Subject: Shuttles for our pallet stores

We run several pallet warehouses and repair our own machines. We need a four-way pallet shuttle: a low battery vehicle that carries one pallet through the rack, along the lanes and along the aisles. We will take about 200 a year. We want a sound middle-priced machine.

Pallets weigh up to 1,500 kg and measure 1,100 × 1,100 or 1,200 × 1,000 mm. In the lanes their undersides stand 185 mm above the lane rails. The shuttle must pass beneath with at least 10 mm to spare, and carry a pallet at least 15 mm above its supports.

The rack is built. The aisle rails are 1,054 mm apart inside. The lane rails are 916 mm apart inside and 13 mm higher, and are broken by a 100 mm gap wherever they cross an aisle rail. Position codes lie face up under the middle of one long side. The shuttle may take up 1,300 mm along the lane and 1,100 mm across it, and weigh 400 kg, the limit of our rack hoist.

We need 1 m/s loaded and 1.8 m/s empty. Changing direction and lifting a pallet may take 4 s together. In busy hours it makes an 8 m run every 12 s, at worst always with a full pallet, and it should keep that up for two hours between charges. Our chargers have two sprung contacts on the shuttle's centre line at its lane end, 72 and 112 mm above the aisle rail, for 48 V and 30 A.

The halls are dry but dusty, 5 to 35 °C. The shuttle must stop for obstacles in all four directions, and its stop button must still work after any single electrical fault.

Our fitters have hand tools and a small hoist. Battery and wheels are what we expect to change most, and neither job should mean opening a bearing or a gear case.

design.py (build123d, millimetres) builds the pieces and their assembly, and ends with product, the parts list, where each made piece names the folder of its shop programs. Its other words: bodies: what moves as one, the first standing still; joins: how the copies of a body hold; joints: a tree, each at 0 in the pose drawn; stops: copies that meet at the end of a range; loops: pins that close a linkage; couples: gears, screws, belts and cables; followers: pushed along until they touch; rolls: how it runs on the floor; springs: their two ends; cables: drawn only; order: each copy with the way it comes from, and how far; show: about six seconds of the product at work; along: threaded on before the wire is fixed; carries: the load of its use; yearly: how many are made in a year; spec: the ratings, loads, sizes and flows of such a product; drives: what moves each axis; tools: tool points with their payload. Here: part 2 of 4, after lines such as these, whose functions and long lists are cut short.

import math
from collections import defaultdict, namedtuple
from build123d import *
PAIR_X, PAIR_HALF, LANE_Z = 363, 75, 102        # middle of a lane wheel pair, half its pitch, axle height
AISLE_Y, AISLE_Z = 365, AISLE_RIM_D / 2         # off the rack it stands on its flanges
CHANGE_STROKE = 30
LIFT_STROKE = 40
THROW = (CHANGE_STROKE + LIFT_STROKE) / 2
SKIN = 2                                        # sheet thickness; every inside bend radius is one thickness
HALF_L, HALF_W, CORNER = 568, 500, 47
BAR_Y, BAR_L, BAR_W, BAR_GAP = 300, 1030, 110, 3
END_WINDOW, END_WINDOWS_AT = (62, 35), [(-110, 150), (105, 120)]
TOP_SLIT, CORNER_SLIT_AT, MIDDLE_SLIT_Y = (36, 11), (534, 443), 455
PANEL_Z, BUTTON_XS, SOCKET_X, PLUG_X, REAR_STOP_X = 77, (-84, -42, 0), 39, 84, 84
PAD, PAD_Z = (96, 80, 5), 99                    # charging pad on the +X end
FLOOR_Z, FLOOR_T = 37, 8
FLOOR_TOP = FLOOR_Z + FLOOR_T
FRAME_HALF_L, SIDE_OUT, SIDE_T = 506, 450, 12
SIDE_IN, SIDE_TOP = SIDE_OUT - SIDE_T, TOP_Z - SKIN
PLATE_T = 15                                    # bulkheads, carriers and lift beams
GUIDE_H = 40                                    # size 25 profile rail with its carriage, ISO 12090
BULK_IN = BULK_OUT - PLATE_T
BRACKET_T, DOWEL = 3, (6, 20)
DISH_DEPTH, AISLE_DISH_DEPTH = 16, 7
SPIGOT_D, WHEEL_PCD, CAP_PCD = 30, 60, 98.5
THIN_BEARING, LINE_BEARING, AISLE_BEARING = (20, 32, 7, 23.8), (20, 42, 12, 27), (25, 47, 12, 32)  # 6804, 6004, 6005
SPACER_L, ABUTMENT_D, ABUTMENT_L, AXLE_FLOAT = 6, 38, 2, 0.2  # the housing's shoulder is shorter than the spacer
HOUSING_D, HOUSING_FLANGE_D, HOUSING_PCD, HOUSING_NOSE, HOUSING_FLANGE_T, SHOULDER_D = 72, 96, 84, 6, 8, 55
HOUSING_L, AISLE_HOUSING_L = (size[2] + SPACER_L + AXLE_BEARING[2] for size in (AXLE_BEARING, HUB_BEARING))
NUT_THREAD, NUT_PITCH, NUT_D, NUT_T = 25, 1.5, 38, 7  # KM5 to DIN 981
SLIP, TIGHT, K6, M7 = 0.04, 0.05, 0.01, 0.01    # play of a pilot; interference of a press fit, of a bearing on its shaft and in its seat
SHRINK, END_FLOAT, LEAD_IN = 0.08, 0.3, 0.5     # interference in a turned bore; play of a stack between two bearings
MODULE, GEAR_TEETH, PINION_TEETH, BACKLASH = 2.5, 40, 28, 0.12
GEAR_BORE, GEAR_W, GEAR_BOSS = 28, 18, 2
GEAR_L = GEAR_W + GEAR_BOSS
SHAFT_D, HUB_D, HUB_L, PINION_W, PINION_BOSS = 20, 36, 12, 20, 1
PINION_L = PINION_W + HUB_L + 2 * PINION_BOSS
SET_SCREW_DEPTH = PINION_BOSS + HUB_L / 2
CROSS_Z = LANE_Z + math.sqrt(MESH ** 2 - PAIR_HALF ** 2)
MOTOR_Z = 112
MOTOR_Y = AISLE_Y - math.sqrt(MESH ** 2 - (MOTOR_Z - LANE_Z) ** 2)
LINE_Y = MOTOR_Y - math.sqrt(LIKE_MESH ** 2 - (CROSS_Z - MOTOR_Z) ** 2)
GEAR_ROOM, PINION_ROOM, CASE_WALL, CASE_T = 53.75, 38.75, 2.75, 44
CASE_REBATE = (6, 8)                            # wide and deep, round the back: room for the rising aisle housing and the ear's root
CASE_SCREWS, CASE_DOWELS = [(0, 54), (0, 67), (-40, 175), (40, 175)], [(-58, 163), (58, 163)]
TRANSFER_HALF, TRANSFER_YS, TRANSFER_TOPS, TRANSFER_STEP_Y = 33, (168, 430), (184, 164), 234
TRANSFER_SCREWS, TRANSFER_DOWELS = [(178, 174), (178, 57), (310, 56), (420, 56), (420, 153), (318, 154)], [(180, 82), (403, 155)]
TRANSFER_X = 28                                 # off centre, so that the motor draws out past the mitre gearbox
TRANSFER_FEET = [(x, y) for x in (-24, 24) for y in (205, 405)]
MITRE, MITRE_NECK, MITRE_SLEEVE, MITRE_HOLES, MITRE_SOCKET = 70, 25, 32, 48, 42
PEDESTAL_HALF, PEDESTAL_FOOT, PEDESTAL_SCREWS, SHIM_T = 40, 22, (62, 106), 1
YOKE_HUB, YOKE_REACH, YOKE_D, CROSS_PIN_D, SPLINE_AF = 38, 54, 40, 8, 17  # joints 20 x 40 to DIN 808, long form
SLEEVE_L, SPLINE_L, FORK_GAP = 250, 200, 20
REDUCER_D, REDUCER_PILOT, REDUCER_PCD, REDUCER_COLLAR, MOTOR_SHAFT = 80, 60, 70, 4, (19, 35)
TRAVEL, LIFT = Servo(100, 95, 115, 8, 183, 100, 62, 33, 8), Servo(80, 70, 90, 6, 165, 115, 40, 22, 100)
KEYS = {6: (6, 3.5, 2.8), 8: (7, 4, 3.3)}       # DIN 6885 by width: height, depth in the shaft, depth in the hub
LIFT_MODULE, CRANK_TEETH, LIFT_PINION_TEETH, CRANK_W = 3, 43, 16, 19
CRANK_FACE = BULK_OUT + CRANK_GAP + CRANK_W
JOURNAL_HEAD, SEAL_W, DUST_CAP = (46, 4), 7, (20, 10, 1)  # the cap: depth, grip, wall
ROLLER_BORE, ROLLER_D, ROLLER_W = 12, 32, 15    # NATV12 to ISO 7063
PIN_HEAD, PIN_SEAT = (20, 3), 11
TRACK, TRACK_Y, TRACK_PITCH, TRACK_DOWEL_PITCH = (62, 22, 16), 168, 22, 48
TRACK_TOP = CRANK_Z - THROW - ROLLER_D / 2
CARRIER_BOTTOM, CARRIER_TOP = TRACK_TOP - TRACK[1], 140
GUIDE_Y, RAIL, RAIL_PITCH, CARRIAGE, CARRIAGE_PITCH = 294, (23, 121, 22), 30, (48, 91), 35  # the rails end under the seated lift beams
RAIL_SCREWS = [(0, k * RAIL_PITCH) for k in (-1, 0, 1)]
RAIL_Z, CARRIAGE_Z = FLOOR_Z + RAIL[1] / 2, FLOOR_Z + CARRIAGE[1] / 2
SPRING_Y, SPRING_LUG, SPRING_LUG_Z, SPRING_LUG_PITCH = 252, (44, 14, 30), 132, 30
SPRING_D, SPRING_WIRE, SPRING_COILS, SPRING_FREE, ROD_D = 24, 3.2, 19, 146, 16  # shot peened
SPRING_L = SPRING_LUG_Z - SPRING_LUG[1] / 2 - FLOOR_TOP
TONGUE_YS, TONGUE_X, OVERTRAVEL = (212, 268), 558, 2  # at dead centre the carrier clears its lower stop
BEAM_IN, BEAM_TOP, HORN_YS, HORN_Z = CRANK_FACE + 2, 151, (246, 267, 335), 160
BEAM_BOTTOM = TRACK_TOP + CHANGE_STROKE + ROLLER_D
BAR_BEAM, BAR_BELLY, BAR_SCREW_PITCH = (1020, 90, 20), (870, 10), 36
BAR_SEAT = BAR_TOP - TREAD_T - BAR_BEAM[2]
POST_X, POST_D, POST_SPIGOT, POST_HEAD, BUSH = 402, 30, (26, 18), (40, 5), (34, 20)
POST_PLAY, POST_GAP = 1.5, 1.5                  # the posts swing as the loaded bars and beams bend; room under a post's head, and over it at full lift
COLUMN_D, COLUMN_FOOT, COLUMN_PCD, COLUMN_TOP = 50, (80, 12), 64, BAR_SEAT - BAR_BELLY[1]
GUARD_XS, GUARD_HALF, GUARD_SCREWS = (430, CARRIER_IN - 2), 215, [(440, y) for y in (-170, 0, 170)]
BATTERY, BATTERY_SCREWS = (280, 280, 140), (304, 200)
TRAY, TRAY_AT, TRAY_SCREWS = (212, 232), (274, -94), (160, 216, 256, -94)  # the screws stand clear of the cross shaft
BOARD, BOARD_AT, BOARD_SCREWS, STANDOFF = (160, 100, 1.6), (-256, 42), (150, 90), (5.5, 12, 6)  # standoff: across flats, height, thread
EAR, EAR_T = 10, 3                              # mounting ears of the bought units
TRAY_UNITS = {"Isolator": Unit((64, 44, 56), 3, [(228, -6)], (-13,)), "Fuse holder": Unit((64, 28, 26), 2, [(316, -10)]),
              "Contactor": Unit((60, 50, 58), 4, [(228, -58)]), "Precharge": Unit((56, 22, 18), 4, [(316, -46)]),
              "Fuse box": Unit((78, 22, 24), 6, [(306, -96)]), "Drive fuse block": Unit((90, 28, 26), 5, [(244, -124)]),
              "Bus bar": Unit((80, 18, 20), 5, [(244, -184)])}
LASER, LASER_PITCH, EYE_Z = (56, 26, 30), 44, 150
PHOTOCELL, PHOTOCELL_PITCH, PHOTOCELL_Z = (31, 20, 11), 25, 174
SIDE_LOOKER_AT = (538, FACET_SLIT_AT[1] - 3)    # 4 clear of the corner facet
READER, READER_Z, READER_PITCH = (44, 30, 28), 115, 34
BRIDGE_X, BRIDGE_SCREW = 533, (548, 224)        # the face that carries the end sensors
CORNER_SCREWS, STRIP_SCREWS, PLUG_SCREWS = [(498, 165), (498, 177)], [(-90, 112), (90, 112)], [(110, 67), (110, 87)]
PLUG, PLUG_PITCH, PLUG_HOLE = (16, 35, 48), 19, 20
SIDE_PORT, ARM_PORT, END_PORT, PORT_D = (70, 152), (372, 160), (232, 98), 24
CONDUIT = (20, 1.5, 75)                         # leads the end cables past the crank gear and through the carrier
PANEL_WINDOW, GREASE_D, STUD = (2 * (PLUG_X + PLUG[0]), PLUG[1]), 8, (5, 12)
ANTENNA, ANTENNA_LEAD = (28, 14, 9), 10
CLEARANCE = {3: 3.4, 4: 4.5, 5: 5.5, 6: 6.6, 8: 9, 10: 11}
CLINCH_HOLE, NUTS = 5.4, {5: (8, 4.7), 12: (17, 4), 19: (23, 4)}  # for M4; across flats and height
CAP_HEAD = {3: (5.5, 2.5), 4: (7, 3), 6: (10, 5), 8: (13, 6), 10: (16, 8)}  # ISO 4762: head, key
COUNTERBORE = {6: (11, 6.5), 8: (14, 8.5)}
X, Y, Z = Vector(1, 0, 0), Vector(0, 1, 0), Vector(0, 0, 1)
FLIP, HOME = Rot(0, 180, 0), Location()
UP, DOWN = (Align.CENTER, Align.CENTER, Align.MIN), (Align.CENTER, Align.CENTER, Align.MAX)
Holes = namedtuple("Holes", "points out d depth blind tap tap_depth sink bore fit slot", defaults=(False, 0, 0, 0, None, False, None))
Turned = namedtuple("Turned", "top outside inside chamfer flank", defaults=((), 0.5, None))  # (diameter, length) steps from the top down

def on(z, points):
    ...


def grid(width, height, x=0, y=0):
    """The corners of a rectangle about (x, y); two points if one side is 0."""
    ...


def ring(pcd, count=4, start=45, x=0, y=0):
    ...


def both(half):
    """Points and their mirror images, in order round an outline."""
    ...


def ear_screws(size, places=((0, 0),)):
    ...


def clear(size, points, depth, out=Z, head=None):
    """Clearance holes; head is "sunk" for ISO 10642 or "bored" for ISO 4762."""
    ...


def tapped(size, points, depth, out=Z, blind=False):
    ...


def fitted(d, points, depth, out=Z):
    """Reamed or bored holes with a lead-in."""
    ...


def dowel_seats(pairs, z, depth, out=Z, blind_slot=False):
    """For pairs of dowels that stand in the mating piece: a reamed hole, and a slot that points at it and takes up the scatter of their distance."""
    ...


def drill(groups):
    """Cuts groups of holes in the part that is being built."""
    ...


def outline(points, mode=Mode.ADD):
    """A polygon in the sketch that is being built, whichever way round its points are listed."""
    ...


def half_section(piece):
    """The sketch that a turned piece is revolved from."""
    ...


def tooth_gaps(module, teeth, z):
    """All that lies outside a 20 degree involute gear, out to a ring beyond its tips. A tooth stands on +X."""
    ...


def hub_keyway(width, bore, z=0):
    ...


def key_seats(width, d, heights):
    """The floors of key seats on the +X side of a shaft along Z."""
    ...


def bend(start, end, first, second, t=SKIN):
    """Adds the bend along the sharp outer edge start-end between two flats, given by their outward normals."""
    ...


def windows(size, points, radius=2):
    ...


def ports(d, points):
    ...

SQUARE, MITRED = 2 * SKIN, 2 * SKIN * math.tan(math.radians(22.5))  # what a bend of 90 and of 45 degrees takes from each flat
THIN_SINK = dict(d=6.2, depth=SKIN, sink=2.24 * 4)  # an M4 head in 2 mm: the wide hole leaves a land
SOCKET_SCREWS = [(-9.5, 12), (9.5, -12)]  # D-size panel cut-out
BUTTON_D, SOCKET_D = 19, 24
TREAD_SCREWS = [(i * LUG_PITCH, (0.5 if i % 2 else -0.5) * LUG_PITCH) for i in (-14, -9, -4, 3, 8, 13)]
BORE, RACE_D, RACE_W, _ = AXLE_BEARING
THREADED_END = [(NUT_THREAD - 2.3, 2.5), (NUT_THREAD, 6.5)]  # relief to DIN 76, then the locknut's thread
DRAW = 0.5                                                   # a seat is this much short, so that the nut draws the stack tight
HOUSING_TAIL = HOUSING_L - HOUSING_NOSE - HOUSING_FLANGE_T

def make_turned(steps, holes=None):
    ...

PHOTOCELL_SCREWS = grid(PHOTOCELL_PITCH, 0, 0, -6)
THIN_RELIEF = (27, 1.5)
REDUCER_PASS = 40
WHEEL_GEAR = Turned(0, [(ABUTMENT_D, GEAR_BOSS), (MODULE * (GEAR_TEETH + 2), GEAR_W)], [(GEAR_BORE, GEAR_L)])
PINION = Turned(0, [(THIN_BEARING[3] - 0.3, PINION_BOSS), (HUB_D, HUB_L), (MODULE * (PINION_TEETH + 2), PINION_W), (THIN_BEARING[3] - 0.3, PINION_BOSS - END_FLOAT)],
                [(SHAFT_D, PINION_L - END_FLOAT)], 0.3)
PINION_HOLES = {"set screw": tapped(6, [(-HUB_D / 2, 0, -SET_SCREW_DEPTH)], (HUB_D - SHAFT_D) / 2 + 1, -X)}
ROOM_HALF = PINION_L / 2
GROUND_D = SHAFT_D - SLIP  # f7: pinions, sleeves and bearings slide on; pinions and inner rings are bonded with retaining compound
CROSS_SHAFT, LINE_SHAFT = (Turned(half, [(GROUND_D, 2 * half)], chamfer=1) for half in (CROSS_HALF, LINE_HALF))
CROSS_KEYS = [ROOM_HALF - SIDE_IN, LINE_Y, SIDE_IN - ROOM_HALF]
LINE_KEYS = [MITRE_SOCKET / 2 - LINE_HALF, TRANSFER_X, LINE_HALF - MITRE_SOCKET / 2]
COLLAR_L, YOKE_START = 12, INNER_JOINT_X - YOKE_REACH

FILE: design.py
AISLE_SHAFT = Turned(YOKE_START + YOKE_HUB, [(SHAFT_D - SLIP, YOKE_HUB), (AISLE_BEARING[0] + K6, YOKE_START - ROOM_HALF), (AISLE_BEARING[3] - 0.5, COLLAR_L),
                                             (GEAR_BORE + TIGHT, PINION_L - COLLAR_L - END_FLOAT),
                                             (AISLE_BEARING[0] + K6, YOKE_START - ROOM_HALF + END_FLOAT), (SHAFT_D - SLIP, YOKE_HUB)])
AISLE_GEAR_KEY, AISLE_KEYS = ROOM_HALF - COLLAR_L - GEAR_L / 2, [s * (YOKE_START + YOKE_HUB / 2) for s in (-1, 1)]


def make_gear(blank, module, teeth, key=0, holes=None):
    length = sum(step for _, step in blank.outside)
    with BuildPart() as gear:
        revolve(half_section(blank))
        if key:
            extrude(hub_keyway(key, blank.inside[0][0]), -length, mode=Mode.SUBTRACT)
        drill((holes or {}).values())
        extrude(tooth_gaps(module, teeth, 1), -length - 2, mode=Mode.SUBTRACT)
    return gear.part


def make_wheel_gear():
    return make_gear(WHEEL_GEAR, MODULE, GEAR_TEETH, 8)


def make_pinion():
    return make_gear(PINION, MODULE, PINION_TEETH, 6, PINION_HOLES)


def make_keyed_shaft(steps, keys):
    with BuildPart() as shaft:
        revolve(half_section(steps))
        extrude(key_seats(6, SHAFT_D, keys), KEYS[6][0], mode=Mode.SUBTRACT)
    return shaft.part


def make_cross_shaft():
    return make_keyed_shaft(CROSS_SHAFT, CROSS_KEYS)


def make_line_shaft():
    return make_keyed_shaft(LINE_SHAFT, LINE_KEYS)


def make_aisle_shaft():
    with BuildPart() as shaft:
        revolve(half_section(AISLE_SHAFT))
        extrude(key_seats(6, SHAFT_D, AISLE_KEYS), KEYS[6][0], mode=Mode.SUBTRACT)
        extrude(key_seats(8, GEAR_BORE, [AISLE_GEAR_KEY]), KEYS[8][0], mode=Mode.SUBTRACT)
    return shaft.part


CASE_TOP, CASE_END = CROSS_Z + PINION_ROOM + CASE_WALL, PAIR_HALF + GEAR_ROOM + CASE_WALL
NUT_ROOM = (NUT_D + 6, CASE_T - 2.5)
CASE_SEAT = fitted(THIN_BEARING[1] - M7, [(0, CROSS_Z, -PINION_L)], THIN_BEARING[2])
CASE_HOLES = {"side plate": tapped(6, on(0, CASE_SCREWS), 15, blind=True), "dowels": fitted(DOWEL[0], on(0, CASE_DOWELS), 13)._replace(blind=True),
              "grease": Holes([(0, CASE_TOP, -SET_SCREW_DEPTH)], Y, GREASE_D, CASE_WALL + 1)}  # also lets the key reach the pinion's set screw


def make_gear_case():
    """Covers a wheel pair's gears; z = 0 lies on the side plate, which closes it with liquid gasket."""
    shoulder = LANE_Z + GEAR_ROOM + CASE_WALL
    with BuildPart() as case:
        with BuildSketch() as rim:
            outline(both([(CASE_END, 2 * LANE_Z - shoulder), (CASE_END, shoulder), (PAIR_HALF + 5, shoulder), (PAIR_HALF + 5 + shoulder - CASE_TOP, CASE_TOP)]))
            fillet(rim.vertices().filter_by(lambda v: abs(v.X) < CASE_END - 1), 12)
            fillet(rim.vertices().filter_by(lambda v: abs(v.X) > CASE_END - 1), 45)
        extrude(amount=CASE_REBATE[1] - CASE_T)
        with BuildSketch():
            add(rim.sketch)
            offset(amount=-CASE_REBATE[0], kind=Kind.INTERSECTION)
        extrude(amount=-CASE_T)
        with Locations(*both([(PAIR_HALF, LANE_Z)])):
            Cylinder(GEAR_ROOM, PINION_L, align=DOWN, mode=Mode.SUBTRACT)
            Cylinder(NUT_ROOM[0] / 2, NUT_ROOM[1], align=DOWN, mode=Mode.SUBTRACT)
        with Locations((0, CROSS_Z)):
            Cylinder(PINION_ROOM, PINION_L, align=DOWN, mode=Mode.SUBTRACT)
            Cylinder(THIN_RELIEF[0] / 2, CASE_T, align=DOWN, mode=Mode.SUBTRACT)
        drill([CASE_SEAT, *CASE_HOLES.values()])
    return case.part


TRANSFER_ROOMS = [((LINE_Y, CROSS_Z), PINION_ROOM), ((MOTOR_Y, MOTOR_Z), 42), ((AISLE_Y, LANE_Z), GEAR_ROOM)]
SHAFT_SEATS = [((LINE_Y, CROSS_Z), LINE_BEARING), ((AISLE_Y, LANE_Z), AISLE_BEARING)]
TRANSFER_SEATS = {-1: SHAFT_SEATS, 1: [*SHAFT_SEATS, ((MOTOR_Y, MOTOR_Z), LINE_BEARING)]}  # the lid also carries the end of the reducer's shaft
TRANSFER_PILOT = fitted(REDUCER_PILOT, [(MOTOR_Y, MOTOR_Z, -TRANSFER_HALF)], REDUCER_COLLAR, -Z)
LIP_ROOM, GREASE_AT = 6, (TRANSFER_YS[0], CROSS_Z, ROOM_HALF / 2)


def transfer_feet(s):
    return tapped(8, [(y, FLOOR_TOP, x) for x, y in TRANSFER_FEET if s * x > 0], 15, -Y, blind=True)


TRANSFER_CASE_HOLES = {"lid": tapped(6, on(0, TRANSFER_SCREWS), 16, blind=True), "dowels": fitted(DOWEL[0], on(0, TRANSFER_DOWELS), TRANSFER_HALF),
                       "reducer": clear(6, on(-ROOM_HALF, ring(REDUCER_PCD, 4, 45, MOTOR_Y, MOTOR_Z)), TRANSFER_HALF - ROOM_HALF, head="bored"),
                       "floor": transfer_feet(-1)}
TRANSFER_LID_HOLES = {"case": clear(6, on(TRANSFER_HALF, TRANSFER_SCREWS), TRANSFER_HALF, head="bored"),
                      **dowel_seats([TRANSFER_DOWELS], 0, TRANSFER_HALF, -Z, blind_slot=True), "floor": transfer_feet(1),
                      "grease": Holes([GREASE_AT], -X, GREASE_D, LINE_Y - PINION_ROOM - TRANSFER_YS[0] + 1)}


def make_transfer_half(s, holes):
    """x across the shuttle, y up; z = 0 is the joint between case (s = -1) and lid."""
    (near, far), (high, low), way = TRANSFER_YS, TRANSFER_TOPS, UP if s > 0 else DOWN
    with BuildPart() as half:
        with BuildSketch() as rim:
            outline([(near, FLOOR_TOP), (far, FLOOR_TOP), (far, low), (TRANSFER_STEP_Y + high - low, low), (TRANSFER_STEP_Y, high), (near, high)])
            fillet(rim.vertices(), 10)
        extrude(amount=s * TRANSFER_HALF)
        for centre, radius in TRANSFER_ROOMS:
            with Locations(centre):
                Cylinder(radius, ROOM_HALF, align=way, mode=Mode.SUBTRACT)
        for centre, (_, outside, width, inner) in TRANSFER_SEATS[s]:
            drill([fitted(outside - M7, on(s * ROOM_HALF, [centre]), width, Z * -s)])
            with Locations(centre):
                Cylinder((inner + LIP_ROOM) / 2, TRANSFER_HALF, align=way, mode=Mode.SUBTRACT)
        if s < 0:
            drill([TRANSFER_PILOT, Holes(TRANSFER_PILOT.points, -Z, REDUCER_PASS, TRANSFER_HALF)])
        drill(holes.values())
    return half.part


def make_transfer_case():
    return make_transfer_half(-1, TRANSFER_CASE_HOLES)


def make_transfer_lid():
    return make_transfer_half(1, TRANSFER_LID_HOLES)


PEDESTAL_H = CROSS_Z - MITRE / 2 - FLOOR_TOP - SHIM_T


def make_pedestal():
    t, half = BRACKET_T, PEDESTAL_HALF
    with BuildPart() as pedestal:
        with BuildSketch(Plane.XY.offset(PEDESTAL_H)):
            Rectangle(2 * half, 2 * (PEDESTAL_HALF - 2 * t))
            ports(CLEARANCE[6], grid(MITRE_HOLES, MITRE_HOLES))
        extrude(amount=-t)
        for s in (-1, 1):
            bend((-half, s * PEDESTAL_HALF, PEDESTAL_H), (half, s * PEDESTAL_HALF, PEDESTAL_H), Z, Y * s, t)
            with Locations((0, s * (PEDESTAL_HALF - t / 2), PEDESTAL_H / 2)):
                Box(2 * half, t, PEDESTAL_H - 4 * t)
            bend((-half, s * (PEDESTAL_HALF - t), 0), (half, s * (PEDESTAL_HALF - t), 0), -Z, Y * -s, t)
            with BuildSketch():
                outline(both([(half, s * (PEDESTAL_HALF + t)), (half, s * (PEDESTAL_HALF + PEDESTAL_FOOT))]))
                ports(CLEARANCE[6] + 0.4, grid(*PEDESTAL_SCREWS))
            extrude(amount=t)
    return pedestal.part


def make_pedestal_shim():
    """Chosen from 0.5 to 1.5 in steps of 0.1, to bring the mitre gearbox to the measured height of the cross shaft's bearings."""
    with BuildPart() as shim:
        with BuildSketch():
            RectangleRounded(MITRE, MITRE - 8, 4)
            ports(CLEARANCE[6], grid(MITRE_HOLES, MITRE_HOLES))
        extrude(amount=SHIM_T)
    return shim.part


# ================================================================ lift and wheel change
# Crank gears and lift pinions are case hardened to 60 HRC: at the rated torque, shocks included, their flanks carry 1,400 MPa at the pitch point.
CRANK_GEAR = Turned(0, [(LIFT_MODULE * (CRANK_TEETH + 2), CRANK_W)], [(JOURNAL_HEAD[0] + 1, JOURNAL_HEAD[1]), (ABUTMENT_D, CRANK_W - JOURNAL_HEAD[1])])
CRANK_HOLES = {"pin": fitted(ROLLER_BORE, [(THROW, 0, 0)], PIN_SEAT), "screw": tapped(6, [(THROW, 0, -PIN_SEAT)], CRANK_W - PIN_SEAT)}
PIN_TOP = ROLLER_W + PIN_HEAD[1]
CRANK_PIN = Turned(PIN_TOP, [PIN_HEAD, (ROLLER_BORE - 0.02, ROLLER_W + PIN_SEAT - DRAW)])
CRANK_PIN_HOLES = {"screw": clear(6, [(0, 0, PIN_TOP)], PIN_TOP + PIN_SEAT, head="sunk")}
CRANK_JOURNAL = Turned(0, [JOURNAL_HEAD, (ABUTMENT_D + SHRINK, CRANK_FACE - JOURNAL_HEAD[1] - BULK_IN - HOUSING_NOSE), (BORE + K6, HOUSING_L - DRAW), *THREADED_END])
LIFT_PINION_L, LIFT_BOSS = LIFT.shaft_length + DRAW - REDUCER_COLLAR, BULK_IN + LIFT.shaft_length + DRAW - CRANK_FACE
LIFT_PINION = Turned(0, [(HUB_D, LIFT_BOSS), (LIFT_MODULE * (LIFT_PINION_TEETH + 2), CRANK_W), (HUB_D, LIFT_PINION_L - CRANK_W - LIFT_BOSS)],
                     [(SHAFT_D, LIFT_PINION_L)])


def make_crank_gear():
    return make_gear(CRANK_GEAR, LIFT_MODULE, CRANK_TEETH, holes=CRANK_HOLES)


def make_crank_journal():
    return make_turned(CRANK_JOURNAL)


def make_crank_pin():
    return make_turned(CRANK_PIN, CRANK_PIN_HOLES)


def make_lift_pinion():
    return make_gear(LIFT_PINION, LIFT_MODULE, LIFT_PINION_TEETH, 6)


TRACK_Z = TRACK_TOP - TRACK[1] / 2
CARRIER_HOLES = {
    "housings": fitted(HOUSING_D, on(PLATE_T, both([(AISLE_Y, AISLE_Z)])), PLATE_T),
    "housing screws": tapped(6, on(PLATE_T, both(ring(HOUSING_PCD, 4, 45, AISLE_Y, AISLE_Z))), PLATE_T),
    "carriages": clear(6, on(PLATE_T, both(grid(CARRIAGE_PITCH, CARRIAGE_PITCH, GUIDE_Y, CARRIAGE_Z))), PLATE_T, head="bored"),
    "tracks": clear(10, on(PLATE_T, both(grid(TRACK_PITCH, 0, TRACK_Y, TRACK_Z))), PLATE_T),
    **dowel_seats([grid(TRACK_DOWEL_PITCH, 0, s * TRACK_Y, TRACK_Z)[::s] for s in (-1, 1)], PLATE_T, PLATE_T),  # the round hole lies under the roller
    "spring lugs": tapped(6, on(PLATE_T, both(grid(SPRING_LUG_PITCH, 0, SPRING_Y, SPRING_LUG_Z))), PLATE_T)}


def make_carrier():
    """Carries two aisle wheels. x across the shuttle, y up, z outward."""
    with BuildPart() as carrier:
        with BuildSketch():
            outline(both([(AISLE_Y, CARRIER_BOTTOM), (AISLE_Y, AISLE_Z + HOUSING_FLANGE_D / 2), (GUIDE_Y, CARRIER_TOP)]))
            with Locations(*both([(AISLE_Y, AISLE_Z)])):
                Circle(HOUSING_FLANGE_D / 2 + 2)
            Rectangle(2 * HALF_W, 2 * CARRIER_BOTTOM, mode=Mode.SUBTRACT)
            windows((TONGUE_YS[1] - TONGUE_YS[0] + 8, 2 * (FLOOR_TOP + OVERTRAVEL - CARRIER_BOTTOM)), both([(sum(TONGUE_YS) / 2, CARRIER_BOTTOM)]), 3)
            with Locations(*both([(END_PORT[0], END_PORT[1] - CHANGE_STROKE / 2)])):  # the conduits stand still in these slots
                SlotCenterToCenter(CHANGE_STROKE, PORT_D, rotation=90, mode=Mode.SUBTRACT)
        extrude(amount=PLATE_T)
        drill(CARRIER_HOLES.values())
    return carrier.part


TRACK_HOLES = {"carrier": tapped(10, on(0, grid(TRACK_PITCH, 0)), TRACK[2]), "dowels": fitted(DOWEL[0], on(0, grid(TRACK_DOWEL_PITCH, 0)), TRACK[2])}
SPRING_LUG_HOLES = {"carrier": clear(6, on(SPRING_LUG[2], grid(SPRING_LUG_PITCH, 0)), SPRING_LUG[2]),
                    "rod": Holes([(0, SPRING_LUG[1] / 2, SPRING_LUG[2] / 2)], Y, ROD_D + 1, SPRING_LUG[1])}
ROD_L = SPRING_L + SPRING_LUG[1] + CHANGE_STROKE
SPRING_ROD = Turned(ROD_L, [(ROD_D, ROD_L)])
ROD_HOLES = {"foot": tapped(8, [(0, 0, 0)], 17, -Z, blind=True), "head": tapped(8, [(0, 0, ROD_L)], 17, blind=True)}
COLUMN_L, HEAD_ROOM = COLUMN_TOP - FLOOR_TOP, POST_HEAD[1] + LIFT_STROKE + 2 * POST_GAP
GUIDE_POST = Turned(POST_SPIGOT[1], [(POST_SPIGOT[0] - SLIP, POST_SPIGOT[1] + DRAW), (POST_D - POST_PLAY, COLUMN_L - DRAW - POST_HEAD[1] - POST_GAP), POST_HEAD],
                    chamfer=1)
POST_HOLES = {"bar": tapped(10, [(0, 0, POST_SPIGOT[1])], 21, blind=True)}
GUIDE_COLUMN = Turned(COLUMN_L, [(COLUMN_D, COLUMN_L - COLUMN_FOOT[1]), COLUMN_FOOT],
                      [BUSH, (POST_D + 1, COLUMN_L - HEAD_ROOM - 2 * BUSH[1]), BUSH, (POST_HEAD[0] + 4, HEAD_ROOM)])
COLUMN_HOLES = {"floor": tapped(8, on(0, ring(COLUMN_PCD)), COLUMN_FOOT[1], -Z)}


def make_track():
    with BuildPart() as track:
        Box(*TRACK, align=DOWN)
        drill(TRACK_HOLES.values())
    return track.part


def make_spring_lug():
    with BuildPart() as lug:
        Box(*SPRING_LUG, align=UP)
        drill(SPRING_LUG_HOLES.values())
    return lug.part


def make_spring_rod():
    """Guides the spring; the washer on its head stops the carrier at the top."""
    return make_turned(SPRING_ROD, ROD_HOLES)


def make_return_spring():
    with BuildPart() as spring:
        Cylinder(SPRING_D / 2, SPRING_L, align=UP)
        Hole(SPRING_D / 2 - SPRING_WIRE)
    return spring.part


def make_guide_post():
    """z = 0 is the bar's underside. It stays in both bushes over the whole stroke, and its head holds the frame down."""
    return make_turned(GUIDE_POST, POST_HOLES)


def make_guide_column():
    """Its top is the seat of the lowered bar."""
    return make_turned(GUIDE_COLUMN, COLUMN_HOLES)


LIFT_BEAM_HOLES = {"bars": tapped(8, [(y, BAR_SEAT, PLATE_T / 2) for y, _ in both(grid(BAR_SCREW_PITCH, 0, BAR_Y))], BAR_SEAT - HORN_Z, Y)}
BAR_SCREWS = grid(2 * BEAM_IN + PLATE_T, BAR_SCREW_PITCH)
BAR_HOLES = {"lift beams": clear(8, on(BAR_BEAM[2], BAR_SCREWS), BAR_BEAM[2], head="bored"),
             "posts": clear(10, on(BAR_BEAM[2], grid(2 * POST_X, 0)), BAR_BEAM[2] + BAR_BELLY[1], head="sunk"),
             "tread": tapped(4, on(BAR_BEAM[2], TREAD_SCREWS), 10, blind=True)}
BAR_SOCKETS = fitted(POST_SPIGOT[0], on(-BAR_BELLY[1], grid(2 * POST_X, 0)), POST_SPIGOT[1], -Z)
GUARD_HOLES = {"floor": Holes(on(-SKIN, GUARD_SCREWS), -Z, **THIN_SINK)}


def make_lift_beam(stock=0):
    """Joins the two bars; the crank rollers run on its lower edge. x across the shuttle, y up."""
    inner, neck, outer = HORN_YS
    with BuildPart() as beam:
        with BuildSketch() as blank:
            outline(both([(neck, BEAM_BOTTOM - stock), (neck, HORN_Z), (outer, HORN_Z), (outer, BAR_SEAT), (inner, BAR_SEAT), (inner, BEAM_TOP)]))
            fillet(blank.vertices().filter_by(lambda v: BEAM_BOTTOM < v.Y < BAR_SEAT), 5)
        extrude(amount=PLATE_T)
        drill(LIFT_BEAM_HOLES.values())
    return beam.part


def make_gear_guard():
    """Closes the gap under the crank gears; the tracks pass in its notches."""
    with BuildPart() as guard:
        with BuildSketch():
            with Locations((sum(GUARD_XS) / 2, 0)):
                RectangleRounded(GUARD_XS[1] - GUARD_XS[0], 2 * GUARD_HALF, 4)
            windows((2 * TRACK[2], TRACK[0] + 4), grid(0, 2 * TRACK_Y, GUARD_XS[1]))
        extrude(amount=-SKIN)
        drill(GUARD_HOLES.values())
    return guard.part


def make_bar_beam():
    with BuildPart() as beam:
        Box(*BAR_BEAM, align=UP)
        Box(BAR_BELLY[0], BAR_BEAM[1], BAR_BELLY[1], align=DOWN)
        drill([BAR_SOCKETS, *BAR_HOLES.values()])
    return beam.part


# ================================================================ trays and brackets
TRAY_NUTS = [p for unit in TRAY_UNITS.values() for p in ear_screws(unit.size, unit.places)]
TRAY_HOLES = {"units": Holes(on(SKIN, TRAY_NUTS), Z, CLINCH_HOLE, SKIN)}


def make_electrical_tray():
    with BuildPart() as tray:
        with BuildSketch():
            with Locations(TRAY_AT):
                RectangleRounded(*TRAY, 6)
            ports(CLEARANCE[4], grid(*TRAY_SCREWS))
        extrude(amount=SKIN)
        drill(TRAY_HOLES.values())
    return tray.part


def make_controller_board():
    with BuildPart() as board:
        with BuildSketch():
            Rectangle(*BOARD[:2])
            ports(3.2, grid(*BOARD_SCREWS))
        extrude(amount=BOARD[2])
    return board.part


def make_sensor_bridge():
    """Stands on the floor's tongues, outside the carrier, with holes for either end. x across, y up, z outward."""
    wide, narrow = BRIDGE_SCREW[1] + 10, -END_WINDOWS_AT[0][0] + LASER[0] / 2 + 4
    with BuildPart() as bridge:
        with BuildSketch():
            outline(both([(wide, FLOOR_TOP + SQUARE), (wide, FLOOR_TOP + 22), (narrow, FLOOR_TOP + 36), (narrow, END_WINDOWS_AT[0][1] + LASER[1] / 2)]))
            ports(CLEARANCE[4], both([p for at in END_WINDOWS_AT for p in grid(LASER_PITCH, 0, *at)]))
            windows((120, 70), [(0, PAD_Z + 8)], 10)
        extrude(amount=-SKIN)
        bend((-wide, FLOOR_TOP, -SKIN), (wide, FLOOR_TOP, -SKIN), -Z, -Y)
        with BuildSketch(Plane.XZ.offset(-FLOOR_TOP)):
            outline(both([(wide, SKIN), (wide, TONGUE_X - BRIDGE_X)]))
            ports(CLEARANCE[4], both([(BRIDGE_SCREW[1], BRIDGE_SCREW[0] - BRIDGE_X)]))
        extrude(amount=-SKIN)
    return bridge.part


TOP_LOOKER_AT = (CORNER_SLIT_AT[0], PHOTOCELL_Z)
CORNER_HOLES = {"photocells": tapped(3, on(BRACKET_T / 2, [*((TOP_LOOKER_AT[0] + x, TOP_LOOKER_AT[1] + y) for x, y in PHOTOCELL_SCREWS),
                                                           *((SIDE_LOOKER_AT[0] + y, SIDE_LOOKER_AT[1] + x) for x, y in PHOTOCELL_SCREWS)]), BRACKET_T)}

def make_corner_bracket():
    start, end, low = CORNER_SCREWS[0][0] - 7, TOP_LOOKER_AT[0] + 19, SIDE_LOOKER_AT[1] - 19
    with BuildPart() as bracket:
        with BuildSketch() as blank:
            outline([(start, CORNER_SCREWS[0][1] - 7), (end - 24, low), (end, low), (end, SIDE_TOP - 2), (start, SIDE_TOP - 2)])
            fillet(blank.vertices(), 3)
            ports(CLEARANCE[4], CORNER_SCREWS)
        extrude(amount=BRACKET_T / 2, both=True)
        drill(CORNER_HOLES.values())
    return bracket.part


PLUG_BRACKET_HOLES = {"plug": tapped(3, [(0, y, PLUG_HOLE) for _, y in grid(0, PLUG_PITCH)], BRACKET_T, -X)}


def make_plug_bracket():
    half, screw = PLUG[1] / 2, PLUG_SCREWS[0][0] - PLUG_X - PLUG[0] / 2
    with BuildPart() as bracket:
        with BuildSketch():
            outline([(2 * BRACKET_T, -half), (screw + 7, -half), (screw + 7, half), (2 * BRACKET_T, half)])
            ports(CLEARANCE[4], [(screw, z - PANEL_Z) for _, z in PLUG_SCREWS])
        extrude(amount=BRACKET_T)
        bend((0, -half, 0), (0, half, 0), -Z, -X, BRACKET_T)
        with Locations((BRACKET_T / 2, 0, 2 * BRACKET_T)):
            Box(BRACKET_T, PLUG[1], PLUG_HOLE + 2, align=UP)
        drill(PLUG_BRACKET_HOLES.values())
    return bracket.part


# ================================================================ bought parts
def make_screw(standard, d, length):
    with BuildPart() as screw:
        Cylinder(d / 2, length, align=DOWN)
        chamfer(screw.edges().sort_by(Axis.Z)[0], min(0.12 * d, 0.6))
        if standard == "ISO4762":
            top, key = d, CAP_HEAD[d][1]
            Cylinder(CAP_HEAD[d][0] / 2, d, align=UP)
            chamfer(screw.edges().sort_by(Axis.Z)[-1], 0.09 * d)
        else:
            top, key = 0, 0.6 * d if standard == "ISO10642" else d / 2
        if standard == "ISO10642":
            Cone(d / 2, 1.12 * d, 0.62 * d, align=DOWN)
        with BuildSketch(Plane.XY.offset(top)):
            RegularPolygon(key / 2, 6, major_radius=False)
        extrude(amount=-0.5 * d, mode=Mode.SUBTRACT)
    return screw.part


def make_inner_ring(size):
    return make_turned(Turned(size[2], [(size[3], size[2])], [(size[0], size[2])], 0.3))


def make_outer_ring(size):
    return make_turned(Turned(size[2], [(size[1], size[2])], [(size[3] + 0.1, size[2])], 0.3))


def make_locknut():
    with BuildPart() as nut:
        revolve(half_section(Turned(0, [(NUT_D, NUT_T)], [(NUT_THREAD, NUT_T)])))
        with PolarLocations(NUT_D / 2, 4):
            Box(4, 5, NUT_T, align=DOWN, mode=Mode.SUBTRACT)
    return nut.part


def make_key(width):
    with BuildPart() as key:
        extrude(key_seats(width, 2 * KEYS[width][1], [0]), KEYS[width][0])
    return key.part


def make_reducer_case(servo):
    """z = 0 is the mounting face; the motor lies toward -z."""
    with BuildPart() as case:
        Cylinder(REDUCER_D / 2, servo.reducer_length, align=DOWN)
        Cylinder((REDUCER_PILOT - SLIP) / 2, 3, align=UP)
        with BuildSketch(Plane.XY.offset(-servo.reducer_length)):
            RectangleRounded(servo.flange, servo.flange, 6)
        extrude(amount=24)
        Hole(13)
        with Locations((0, 0, -servo.reducer_length)):
            Cylinder(servo.pilot / 2, 4, align=UP, mode=Mode.SUBTRACT)
            Cylinder(16, 50, align=UP, mode=Mode.SUBTRACT)
        drill(reducer_holes(servo))
    return case.part


def reducer_holes(servo):
    return [tapped(6, on(0, ring(REDUCER_PCD)), 14), tapped(servo.screw, on(-servo.reducer_length, ring(servo.pcd)), 14, -Z)]


END_THREAD = tapped(6, [(0, 0, LIFT.shaft_length)], 16)  # centre hole to DIN 332


def make_reducer_output(servo):
    with BuildPart() as output:
        revolve(half_section(Turned(servo.shaft_length, [(GROUND_D, servo.shaft_length - REDUCER_COLLAR), (25.9, servo.reducer_length - 50 + REDUCER_COLLAR)])))
        extrude(key_seats(6, SHAFT_D, [servo.key_at]), KEYS[6][0], mode=Mode.SUBTRACT)
        drill([END_THREAD] if servo is LIFT else [])
    return output.part


def make_reducer_input():
    with BuildPart() as sleeve:
        revolve(half_section(Turned(49.5, [(31.9, 43)], [(MOTOR_SHAFT[0], 43)])))
        extrude(hub_keyway(6, MOTOR_SHAFT[0]), 50, mode=Mode.SUBTRACT)
    return sleeve.part


MOTOR_FLANGE_T, ENCODER_L, MOTOR_PLUGS = 10, 26, (84, 44)


def make_motor_stator(servo):
    """z = 0 is the flange. Winding, brake and encoder follow toward -z; the plugs stand on +x."""
    with BuildPart() as stator:
        with BuildSketch():
            RectangleRounded(servo.flange, servo.flange, 6)
            ports(CLEARANCE[servo.screw], ring(servo.pcd))
        extrude(amount=-MOTOR_FLANGE_T)
        with BuildSketch() as body:
            Rectangle(servo.flange, servo.flange)
            chamfer(body.vertices(), 0.32 * servo.flange)
        extrude(amount=ENCODER_L - servo.length)
        Cylinder(0.35 * servo.flange, servo.length, align=DOWN)
        Cylinder((servo.pilot - SLIP) / 2, 3, align=UP)
        with Locations(*(Plane.YZ.offset(servo.flange / 2).location * Pos(0, z - servo.length) for z in MOTOR_PLUGS)):
            Cylinder(10, 12, align=UP)
        with Locations((0, 0, 3)):
            Cylinder(servo.flange / 4, servo.length - ENCODER_L, align=DOWN, mode=Mode.SUBTRACT)
    return stator.part


def make_motor_rotor(servo):
    with BuildPart() as rotor:
        revolve(half_section(Turned(MOTOR_SHAFT[1], [MOTOR_SHAFT, (servo.flange / 2 - 0.1, servo.length - ENCODER_L - 3.5)])))
        extrude(key_seats(6, MOTOR_SHAFT[0], [20]), KEYS[6][0])
    return rotor.part


MITRE_WHEEL = (27, 30)  # radius and back face of its bevel wheels, drawn as pitch cones
MITRE_THREADS = tapped(6, [(x, -MITRE / 2, z) for x, z in grid(MITRE_HOLES, MITRE_HOLES)], 11, -Y)


def make_mitre_case():
    """The hollow output runs along z, the input neck points to +x."""
    with BuildPart() as case:
        Box(MITRE, MITRE, MITRE)
        fillet(case.edges().filter_by(Axis.Z), 4)
        with Locations(Plane.YZ.location):
            Cylinder(25, MITRE / 2 + MITRE_NECK, align=UP)
            Cylinder(MITRE_SLEEVE / 2 + 0.05, MITRE, align=UP, mode=Mode.SUBTRACT)
        Hole(MITRE_SLEEVE / 2 + 0.05)
        with Locations(HOME, Plane.YZ.location):
            Cylinder(MITRE_WHEEL[0] + 1, 2 * MITRE_WHEEL[1] + 0.1, mode=Mode.SUBTRACT)
        drill([MITRE_THREADS])
    return case.part


def make_mitre_sleeve(top, length):
    with BuildPart() as sleeve:
        revolve(half_section(Turned(top, [(MITRE_SLEEVE, length)], [(SHAFT_D, length)])))
        with BuildSketch(Plane.XZ):
            r, back = MITRE_WHEEL
            outline([(MITRE_SLEEVE / 2 - 1, 17.5), (17, 17.5), (r, r + 0.5), (r, back), (MITRE_SLEEVE / 2 - 1, back)])
        revolve()
        if length == MITRE:  # the output's second bearing collar
            with Locations((0, 0, -back)):
                Cylinder(MITRE_SLEEVE / 2 + 4, 3, align=UP)
                Cylinder(SHAFT_D / 2, 3, align=UP, mode=Mode.SUBTRACT)
        extrude(hub_keyway(6, SHAFT_D, top), -length, mode=Mode.SUBTRACT)
    return sleeve.part


YOKE_THREAD = tapped(6, [(-YOKE_D / 2, 0, YOKE_REACH - YOKE_HUB / 2)], (YOKE_D - SHAFT_D) / 2 + 1, -X)


def make_fork(kind):
    """A fork of a universal shaft, about the middle of its cross; the pins lie along y and the shank runs to +z."""
    root = YOKE_REACH - YOKE_HUB
    with BuildPart() as fork:
        with BuildSketch(Plane.XZ):
            outline(both([(8, 0), (8, root), (YOKE_D, root), (YOKE_D, YOKE_REACH)]))
            Circle(8)
            Circle(CROSS_PIN_D / 2 + 0.025, mode=Mode.SUBTRACT)
        extrude(amount=YOKE_D, both=True)
        Cylinder(YOKE_D / 2, 3 * YOKE_REACH, mode=Mode.INTERSECT)
        Box(YOKE_D, FORK_GAP, 2 * root, mode=Mode.SUBTRACT)
        if kind == "yoke":
            Cylinder(SHAFT_D / 2, YOKE_REACH, align=UP, mode=Mode.SUBTRACT)
            extrude(hub_keyway(6, SHAFT_D, YOKE_REACH), -YOKE_HUB, mode=Mode.SUBTRACT)
            drill([YOKE_THREAD])
        elif kind == "sleeve":
            with BuildSketch(Plane.XY.offset(YOKE_REACH)):
                Circle(14)
                RegularPolygon(SPLINE_AF / 2 + 0.04, 6, major_radius=False, mode=Mode.SUBTRACT)
            extrude(amount=SLEEVE_L - YOKE_REACH)
        else:
            with BuildSketch(Plane.XY.offset(YOKE_REACH)):
                RegularPolygon(SPLINE_AF / 2, 6, major_radius=False)
            extrude(amount=SPLINE_L - YOKE_REACH)
    return fork.part


def make_cardan_cross():
    with BuildPart() as cross:
        Box(14, 14, 14)
        with Locations(Plane.XZ.location, Plane.YZ.location):
            Cylinder(6, FORK_GAP - 0.1)
        with Locations(Plane.XZ.location, Plane.YZ.location):
            Cylinder(CROSS_PIN_D / 2, YOKE_D - 2)
    return cross.part


def make_guide_rail():
    with BuildPart() as rail:
        Box(*RAIL, align=UP)
        with Locations(*((s * RAIL[0] / 2, 0, 14) for s in (-1, 1))):
            Box(5, RAIL[1], 6, mode=Mode.SUBTRACT)
        drill([RAIL_THREADS])
    return rail.part


RAIL_THREADS = tapped(6, on(0, RAIL_SCREWS), 12, -Z)
CARRIAGE_THREADS = tapped(6, on(GUIDE_H, grid(CARRIAGE_PITCH, CARRIAGE_PITCH)), 10)


def make_guide_carriage():
    with BuildPart() as carriage:
        with BuildSketch(Plane.XZ):
            outline(both([(CARRIAGE[0] / 2, 5.5), (CARRIAGE[0] / 2, GUIDE_H)]))
            side = RAIL[0] / 2 + 0.03
            outline(both([(side, 0), (side, 11.03), (side - 2.5, 11.03), (side - 2.5, 16.97), (side, 16.97), (side, RAIL[2] + 0.5)]), Mode.SUBTRACT)
        extrude(amount=CARRIAGE[1] / 2, both=True)
        drill([CARRIAGE_THREADS])
    return carriage.part


def make_crank_roller_race():
    return make_turned(Turned(ROLLER_W, [(23, 1.5), (18, ROLLER_W - 3), (23, 1.5)], [(ROLLER_BORE, ROLLER_W)], 0.3))


def make_crank_roller():
    return make_turned(Turned(ROLLER_W - 0.5, [(ROLLER_D, ROLLER_W - 1)], [(23.4, 1.05), (18.05, ROLLER_W - 3.1), (23.4, 1.05)], 0.3))


def make_shaft_seal():
    return make_turned(Turned(0, [(HOUSING_D + SHRINK, SEAL_W)], [(ABUTMENT_D + SHRINK, 2), (HOUSING_D - 6, SEAL_W - 2)]))


def make_dust_cap():
    depth, grip, wall = DUST_CAP
    return make_turned(Turned(grip, [(HOUSING_D + 2 * wall, depth + wall)], [(HOUSING_D + 0.2, depth)], 0.3))


def make_conduit():
    d, wall, length = CONDUIT
    return make_turned(Turned(0, [(d, length)], [(d - 2 * wall, length)]))


def make_standoff():
    across, height, thread_l = STANDOFF
    with BuildPart() as standoff:
        with BuildSketch():
            RegularPolygon(across / 2, 6, major_radius=False)
        extrude(amount=height)
        Cylinder(1.5, thread_l, align=DOWN)
        drill([STANDOFF_THREAD])
    return standoff.part


STANDOFF_THREAD = tapped(3, [(0, 0, STANDOFF[1])], 8)
TERMINAL_H = 5


def terminals(size, count):
    return [((k + 0.5) * size[0] / count - size[0] / 2, 0) for k in range(count)]


def sockets(radius, places):
    """Adds sockets to the part that is being built. Each has its keyway at another angle, so that it takes only its own plug."""
    for k, at in enumerate(places):
        with Locations(at):
            Cylinder(radius, TERMINAL_H, align=UP)
        with Locations(at * Rot(0, 0, 360 * k / len(places)) * Pos(radius, 0, 1)):
            Box(2, 2, TERMINAL_H, align=UP, mode=Mode.SUBTRACT)


def make_unit(unit):
    """A bought electric unit on two ears, with its sockets on top."""
    size = unit.size
    with BuildPart() as case:
        Box(*size, align=UP)
        fillet(case.edges().filter_by(Axis.Z), 3)
        with BuildSketch():
            RectangleRounded(size[0] + 2 * EAR, min(size[1] - 6, 40), 2)
            ports(CLEARANCE[4], ear_screws(size))
        extrude(amount=EAR_T)
        sockets(5, [Pos(x, y, size[2]) for x, _ in terminals(size, unit.terminals) for y in unit.rows])
    return case.part


def make_isolator():
    """Its knob is turned from above, with the lid off."""
    unit = TRAY_UNITS["Isolator"]
    body = make_unit(unit)
    with BuildPart() as isolator:
        add(body)
        with Locations((0, 9, unit.size[2])):
            Cylinder(11, 6, align=UP)
            Box(24, 6, 22, align=UP)
    return isolator.part


BATTERY_SOCKETS = [(BATTERY[0] / 2, y, z) for y, z in ((-125, 110), (10, 118), (-125, 60), (-90, 110), (-125, 85), (-100, 60), (-100, 85))]
BATTERY_GRIP, BATTERY_GRIP_X = (50, 110, 22), 95


def make_battery():
    """It lifts out through the deck by two sunk handles."""
    with BuildPart() as battery:
        Box(*BATTERY, align=UP)
        fillet(battery.edges().filter_by(Axis.Z), 6)
        with BuildSketch():
            RectangleRounded(BATTERY_SCREWS[0] + 24, BATTERY_SCREWS[1] + 30, 5)
            ports(CLEARANCE[8], grid(*BATTERY_SCREWS))
        extrude(amount=4)
        with Locations(*on(BATTERY[2], both([(BATTERY_GRIP_X, 0)]))):
            Box(*BATTERY_GRIP, align=DOWN, mode=Mode.SUBTRACT)
            Box(12, BATTERY_GRIP[1], 5, align=DOWN)
        sockets(8, [Plane(p, z_dir=X).location for p in BATTERY_SOCKETS])
    return battery.part


LASER_THREADS = tapped(4, on(0, grid(LASER_PITCH, 0)), 10, -Z)


def make_laser():
    """z = 0 is its back; the plug stands on +x."""
    with BuildPart() as laser:
        Box(*LASER, align=UP)
        fillet(laser.edges().filter_by(Axis.Z), 2)
        with Locations(*on(LASER[2], grid(22, 0))):
            Cylinder(8, 1, align=DOWN, mode=Mode.SUBTRACT)
        with Locations(Plane((LASER[0] / 2, 0, LASER[2] / 2), z_dir=X).location):
            Cylinder(5, TERMINAL_H, align=UP)
        drill([LASER_THREADS])
    return laser.part


def make_photocell():
    """It looks toward +y; the lead leaves at its +x end."""
    with BuildPart() as cell:
        with BuildSketch():
            RectangleRounded(*PHOTOCELL[:2], 1)
            ports(3.2, PHOTOCELL_SCREWS)
        extrude(amount=PHOTOCELL[2] / 2, both=True)
        with Locations(*(Plane((x, PHOTOCELL[1] / 2, 0), z_dir=Y).location for x in (-5, 5))):
            Cylinder(3.5, 0.6, align=DOWN, mode=Mode.SUBTRACT)
    return cell.part


def make_code_reader():
    with BuildPart() as reader:
        with BuildSketch():
            RectangleRounded(*READER[:2], 2)
            ports(CLEARANCE[4], grid(READER_PITCH, 0))
        extrude(amount=READER[2])
        with Locations(Plane((0, -READER[1] / 2, READER[2] / 2), z_dir=-Y).location):
            Cylinder(10, 1.5, align=DOWN, mode=Mode.SUBTRACT)
    return reader.part


SWITCH_L, BUTTON_L, SOCKET_L = 60, 34, 32


def make_button_body():
    return make_turned(Turned(2, [(24, 2), (BUTTON_D, BUTTON_L)], [(17, 6)], 0.6))


def make_button_cap(keyhole=False):
    with BuildPart() as cap:
        revolve(half_section(Turned(2.4, [(16.9, 6.4)])))
        if keyhole:
            with BuildSketch(Plane.XY.offset(2.4)):
                Circle(5.5)
                Circle(3.5, mode=Mode.SUBTRACT)
            extrude(amount=-4, mode=Mode.SUBTRACT)
    return cap.part


def make_nut(d):
    with BuildPart() as nut:
        with BuildSketch():
            RegularPolygon(NUTS[d][0] / 2, 6, major_radius=False)
            Circle(d / 2, mode=Mode.SUBTRACT)
        extrude(amount=NUTS[d][1])
    return nut.part


D_FLANGE, SOCKET_PLATE_T = (26, 31, 3.5), 4  # D-size flange
SOCKET_THREADS = tapped(3, on(0, SOCKET_SCREWS), SOCKET_PLATE_T)


def make_socket_plate():
    """Takes the socket's screws behind the strip"""
    with BuildPart() as plate:
        with BuildSketch():
            RectangleRounded(*D_FLANGE)
            ports(SOCKET_D, [(0, 0)])
        extrude(amount=-SOCKET_PLATE_T)
        drill([SOCKET_THREADS])
    return plate.part


def make_network_socket():
    with BuildPart() as socket:
        with BuildSketch():
            RectangleRounded(*D_FLANGE)
            ports(3.2, SOCKET_SCREWS)
        extrude(amount=2)
        with Locations((0, 0, 3.5)):
            Cylinder(SOCKET_D / 2 - 0.2, SOCKET_L + 3.5, align=DOWN)
            Box(11.9, 10, 15, align=DOWN, mode=Mode.SUBTRACT)  # RJ45
    return socket.part


def make_charging_plug():
    with BuildPart() as plug:
        Box(*PLUG, align=UP)
        fillet(plug.edges().filter_by(Axis.Z), 1.5)
        with Locations(*on(PLUG[2], grid(0, PLUG_PITCH))):
            Box(9, 10, 14, align=DOWN, mode=Mode.SUBTRACT)
        with Locations((-PLUG[0] / 2, 0, PLUG[2])):
            Box(10, 4, 18, align=DOWN, mode=Mode.SUBTRACT)
        drill([clear(3, [(PLUG[0] / 2, y, PLUG_HOLE) for _, y in grid(0, PLUG_PITCH)], PLUG[0], X)])
    return plug.part


def make_antenna():
    with BuildPart() as antenna:
        Box(*ANTENNA, align=UP)
        fillet(antenna.edges().filter_by(Axis.Z), 1.5)
    return antenna.part


def make_cable_bush():
    ribs = [(PORT_D - 0.6, 2), (PORT_D + SHRINK, 1)] * 4  # drawn as squeezed in the hole
    return make_turned(Turned(1.5, [(PORT_D + 4, 1.5), *ribs], [(PORT_D - 2, SIDE_T + 1.5)], 0.3))


def make_grease_plug():
    return make_turned(Turned(1, [(GREASE_D + 3, 1), *[(GREASE_D - 0.6, 0.5), (GREASE_D + SHRINK, 0.8)] * 2], chamfer=0.2))


def make_window_liner():
    with BuildPart() as liner:
        with BuildSketch():
            RectangleRounded(*PANEL_WINDOW, 6)
            windows([side - 3 for side in PANEL_WINDOW], [(0, 0)], 4.5)
        extrude(amount=SIDE_T)
    return liner.part


SADDLE = (20, 16, 14)  # the opening: across, along, high


def make_cable_saddle():
    with BuildPart() as saddle:
        Box(SADDLE[0] + 18, SADDLE[1], 1.5, align=UP)
        Box(SADDLE[0] + 3, SADDLE[1], SADDLE[2] + 1.5, align=UP)
        Box(*SADDLE, align=UP, mode=Mode.SUBTRACT)
    return saddle.part


# ================================================================ layout, in the order of assembly
PLACES, BODIES = defaultdict(list), defaultdict(list, frame=[])
SCREWS, JOINS, JOINTS, COUPLES, LOOPS, FOLLOWERS, STOPS, SPRINGS, DRIVES, ORDER = {}, [], [], [], [], [], [], [], [], []
SIDES = {"front": Plane.XZ.location, "rear": Rot(0, 0, 180) * Plane.XZ.location}  # x along the face, y up, z outward
ENDS = {"east": Plane.YZ.location, "west": Rot(0, 0, 180) * Plane.YZ.location}
ROLLING = []


def place(piece, at, body="frame"):
    PLACES[piece].append(at)
    BODIES[body].append(copy := f"{piece}-{len(PLACES[piece])}")
    return copy


def way(at, local=Z):
    return [round(v, 6) for v in (at * Pos(local)).position - at.position]


def put(copies, at=HOME, travel=60, local=Z):
    """A step: the copies come in along an axis of the place `at`."""
    return {"put": [copies] if isinstance(copies, str) else list(copies), "from": way(at, local), "travel": travel}


def unit(name, steps, at=HOME, travel=60, local=Z):
    """Steps that are done on the bench, and the step that fits the result."""
    return [{"group": name, "steps": steps}, put("@" + name, at, travel, local)]


def screws(d, length, at, points=((0, 0),), body="frame", standard="ISO4762", back=False):
    """Screws with their heads on the plane of `at`, driven from its +z side, or from behind. All screws and nuts take thread locker."""
    name = f"{dict(ISO4762='Cap', ISO10642='Sunk', ISO4026='Set')[standard]} screw M{d}x{length}"
    SCREWS[name] = (standard, d, length)
    return put([place(name, at * Pos(*p) * (FLIP if back else HOME), body) for p in points], at, length + 5, -Z if back else Z)


def from_below(d, length, points):
    return screws(d, length, Pos(0, 0, FLOOR_Z), points, standard="ISO10642", back=True)


def hinge(body, at, axis, on_body="frame", name=None, **more):
    JOINTS.append({"name": name or body, "type": "hinge", "on": on_body, "moves": body, "at": list(at.position), "axis": list(axis), **more})


def couple(follows, drive, ratio, follower, driver, **more):
    COUPLES.append({"follows": follows, "drive": drive, "ratio": ratio, "between": [follower, driver], **more})


def meshed(centre, teeth, mate_centre, mate_teeth, mate_angle):
    """The angle at which a gear's tooth stands when it meshes with its mate."""
    line = math.degrees(math.atan2(centre[1] - mate_centre[1], centre[0] - mate_centre[0]))
    return line + 180 + 180 / teeth - (mate_angle - line) * mate_teeth / teeth


def nearest(angle, teeth, wanted):
    return angle + round((wanted - angle) * teeth / 360) * 360 / teeth


def bearing(number, at, seat, shaft, turning, fixed="frame", grip="press"):
    inner, outer = place(f"Bearing {number} inner", at, turning), place(f"Bearing {number} outer", at, fixed)
    JOINS.extend([[outer, seat, "press"], [inner, shaft, grip]])
    return [inner, outer]


def dowels(at, points, host, body="frame"):
    """Dowels that stand half out of the plane of `at`."""
    pins = [place("Dowel", at * Pos(*p, -DOWEL[1] / 2), body) for p in points]
    JOINS.extend([pin, host, "press"] for pin in pins)
    return put(pins, at, 30)


def key(width, d, shaft_at, z, body):
    return place(f"Key {width}", shaft_at * Pos(d / 2 - KEYS[width][1], 0, z), body)


def set_screw(hub_at, z, body):
    return screws(6, 8, hub_at * Plane((-HUB_D / 2, 0, z), z_dir=-X).location, body=body, standard="ISO4026")


def housing(at, shaft, body, numbers, fixed="frame", back=False):
    """A housing with its two bearings, the outboard one first, and their spacer, screwed to its plate. `at` is its inboard end."""
    piece = "Aisle housing" if "aisle" in body else "Bearing housing"
    case, shoulder = place(piece, at * Pos(0, 0, AISLE_HOUSING_L if "aisle" in body else HOUSING_L), fixed), at * Pos(0, 0, RACE_W + SPACER_L)
    bench = [put(case), put(bearing(numbers[0], shoulder, case, shaft, body, fixed), at, 35), put(place("Bearing spacer", shoulder, body), at, 30, -Z),
             put(bearing(numbers[1], at, case, shaft, body, fixed), at, 25, -Z)]
    return [*unit(body + " housing", bench, at, 40, -Z if back else Z),
            screws(6, 20, at * Pos(0, 0, HOUSING_TAIL + HOUSING_FLANGE_T * (not back)), ring(HOUSING_PCD), fixed, back=back)]


def wheel(kind, at, body):
    core, tyre = place(f"{kind} wheel core", at, body), place("Tyre", at, body)
    JOINS.append([tyre, core, "overmould"])
    if kind == "Aisle":
        ROLLING.append([next(joint["name"] for joint in JOINTS if joint["moves"] == body), tyre, core])
    return [*unit(body + " with tyre", [put(core), {"put": [tyre], "in_place": "poured"}], at),
            screws(8, 16, at * Pos(0, 0, -(DISH_DEPTH if kind == "Lane" else AISLE_DISH_DEPTH)), ring(WHEEL_PCD, 6, 0), body)]


def gear_motor(kind, servo, at, name, wall, shaft_angle, plug_angle):
    """A reducer screwed to a wall, and its servo. Gives the reducer's steps, the motor's steps, and the motor's two parts."""
    output_body, rotor_body, rear = name + " pinion", name + " rotor", at * Pos(0, 0, -servo.reducer_length)
    output, sleeve = place(f"{kind} reducer output", at * Rot(0, 0, shaft_angle), output_body), place(f"{kind} reducer input", rear, rotor_body)
    motor = [place(f"{kind} motor stator", rear * Rot(0, 0, plug_angle)), place(f"{kind} motor rotor", rear, rotor_body)]
    hinge(output_body, at, way(at))
    hinge(rotor_body, rear, way(at))
    couple(rotor_body, output_body, servo.ratio, sleeve, output, unit=True)
    reducer = [put([place(f"{kind} reducer case", at), output, sleeve]),
               put(key(6, SHAFT_D, at * Rot(0, 0, shaft_angle), servo.key_at, output_body), at * Rot(0, 0, shaft_angle), 40, X)]
    return ([*unit(name + " reducer", reducer, at, 60, -Z), screws(6, 20, at * Pos(0, 0, wall - COUNTERBORE[6][1]), ring(REDUCER_PCD))],
            [put(motor, at, 220, -Z), {**screws(servo.screw, 20, rear * Pos(0, 0, -MOTOR_FLANGE_T), ring(servo.pcd), back=True), "travel": 200}], motor)


def roller(at, name, on_body):
    hinge(name, at, way(at), on_body)
    return [place("Crank roller race", at, on_body), place("Crank roller", at, name)]


# ---- transfer case: one motor, two outputs
MIDDLE = ENDS["east"] * Pos(0, 0, TRANSFER_X)
MOTOR_ANGLE = nearest(meshed((MOTOR_Y, MOTOR_Z), PINION_TEETH, (AISLE_Y, LANE_Z), GEAR_TEETH, -90), PINION_TEETH, -90)
LINE_ANGLE = nearest(meshed((LINE_Y, CROSS_Z), PINION_TEETH, (MOTOR_Y, MOTOR_Z), PINION_TEETH, MOTOR_ANGLE), PINION_TEETH, -90)
LINE_AT, AISLE_AT = MIDDLE * Location((LINE_Y, CROSS_Z), LINE_ANGLE), MIDDLE * Location((AISLE_Y, LANE_Z), -90)
LINE_MIDDLE = LINE_AT * Pos(0, 0, -TRANSFER_X)
STAGE = GEAR_TEETH / PINION_TEETH
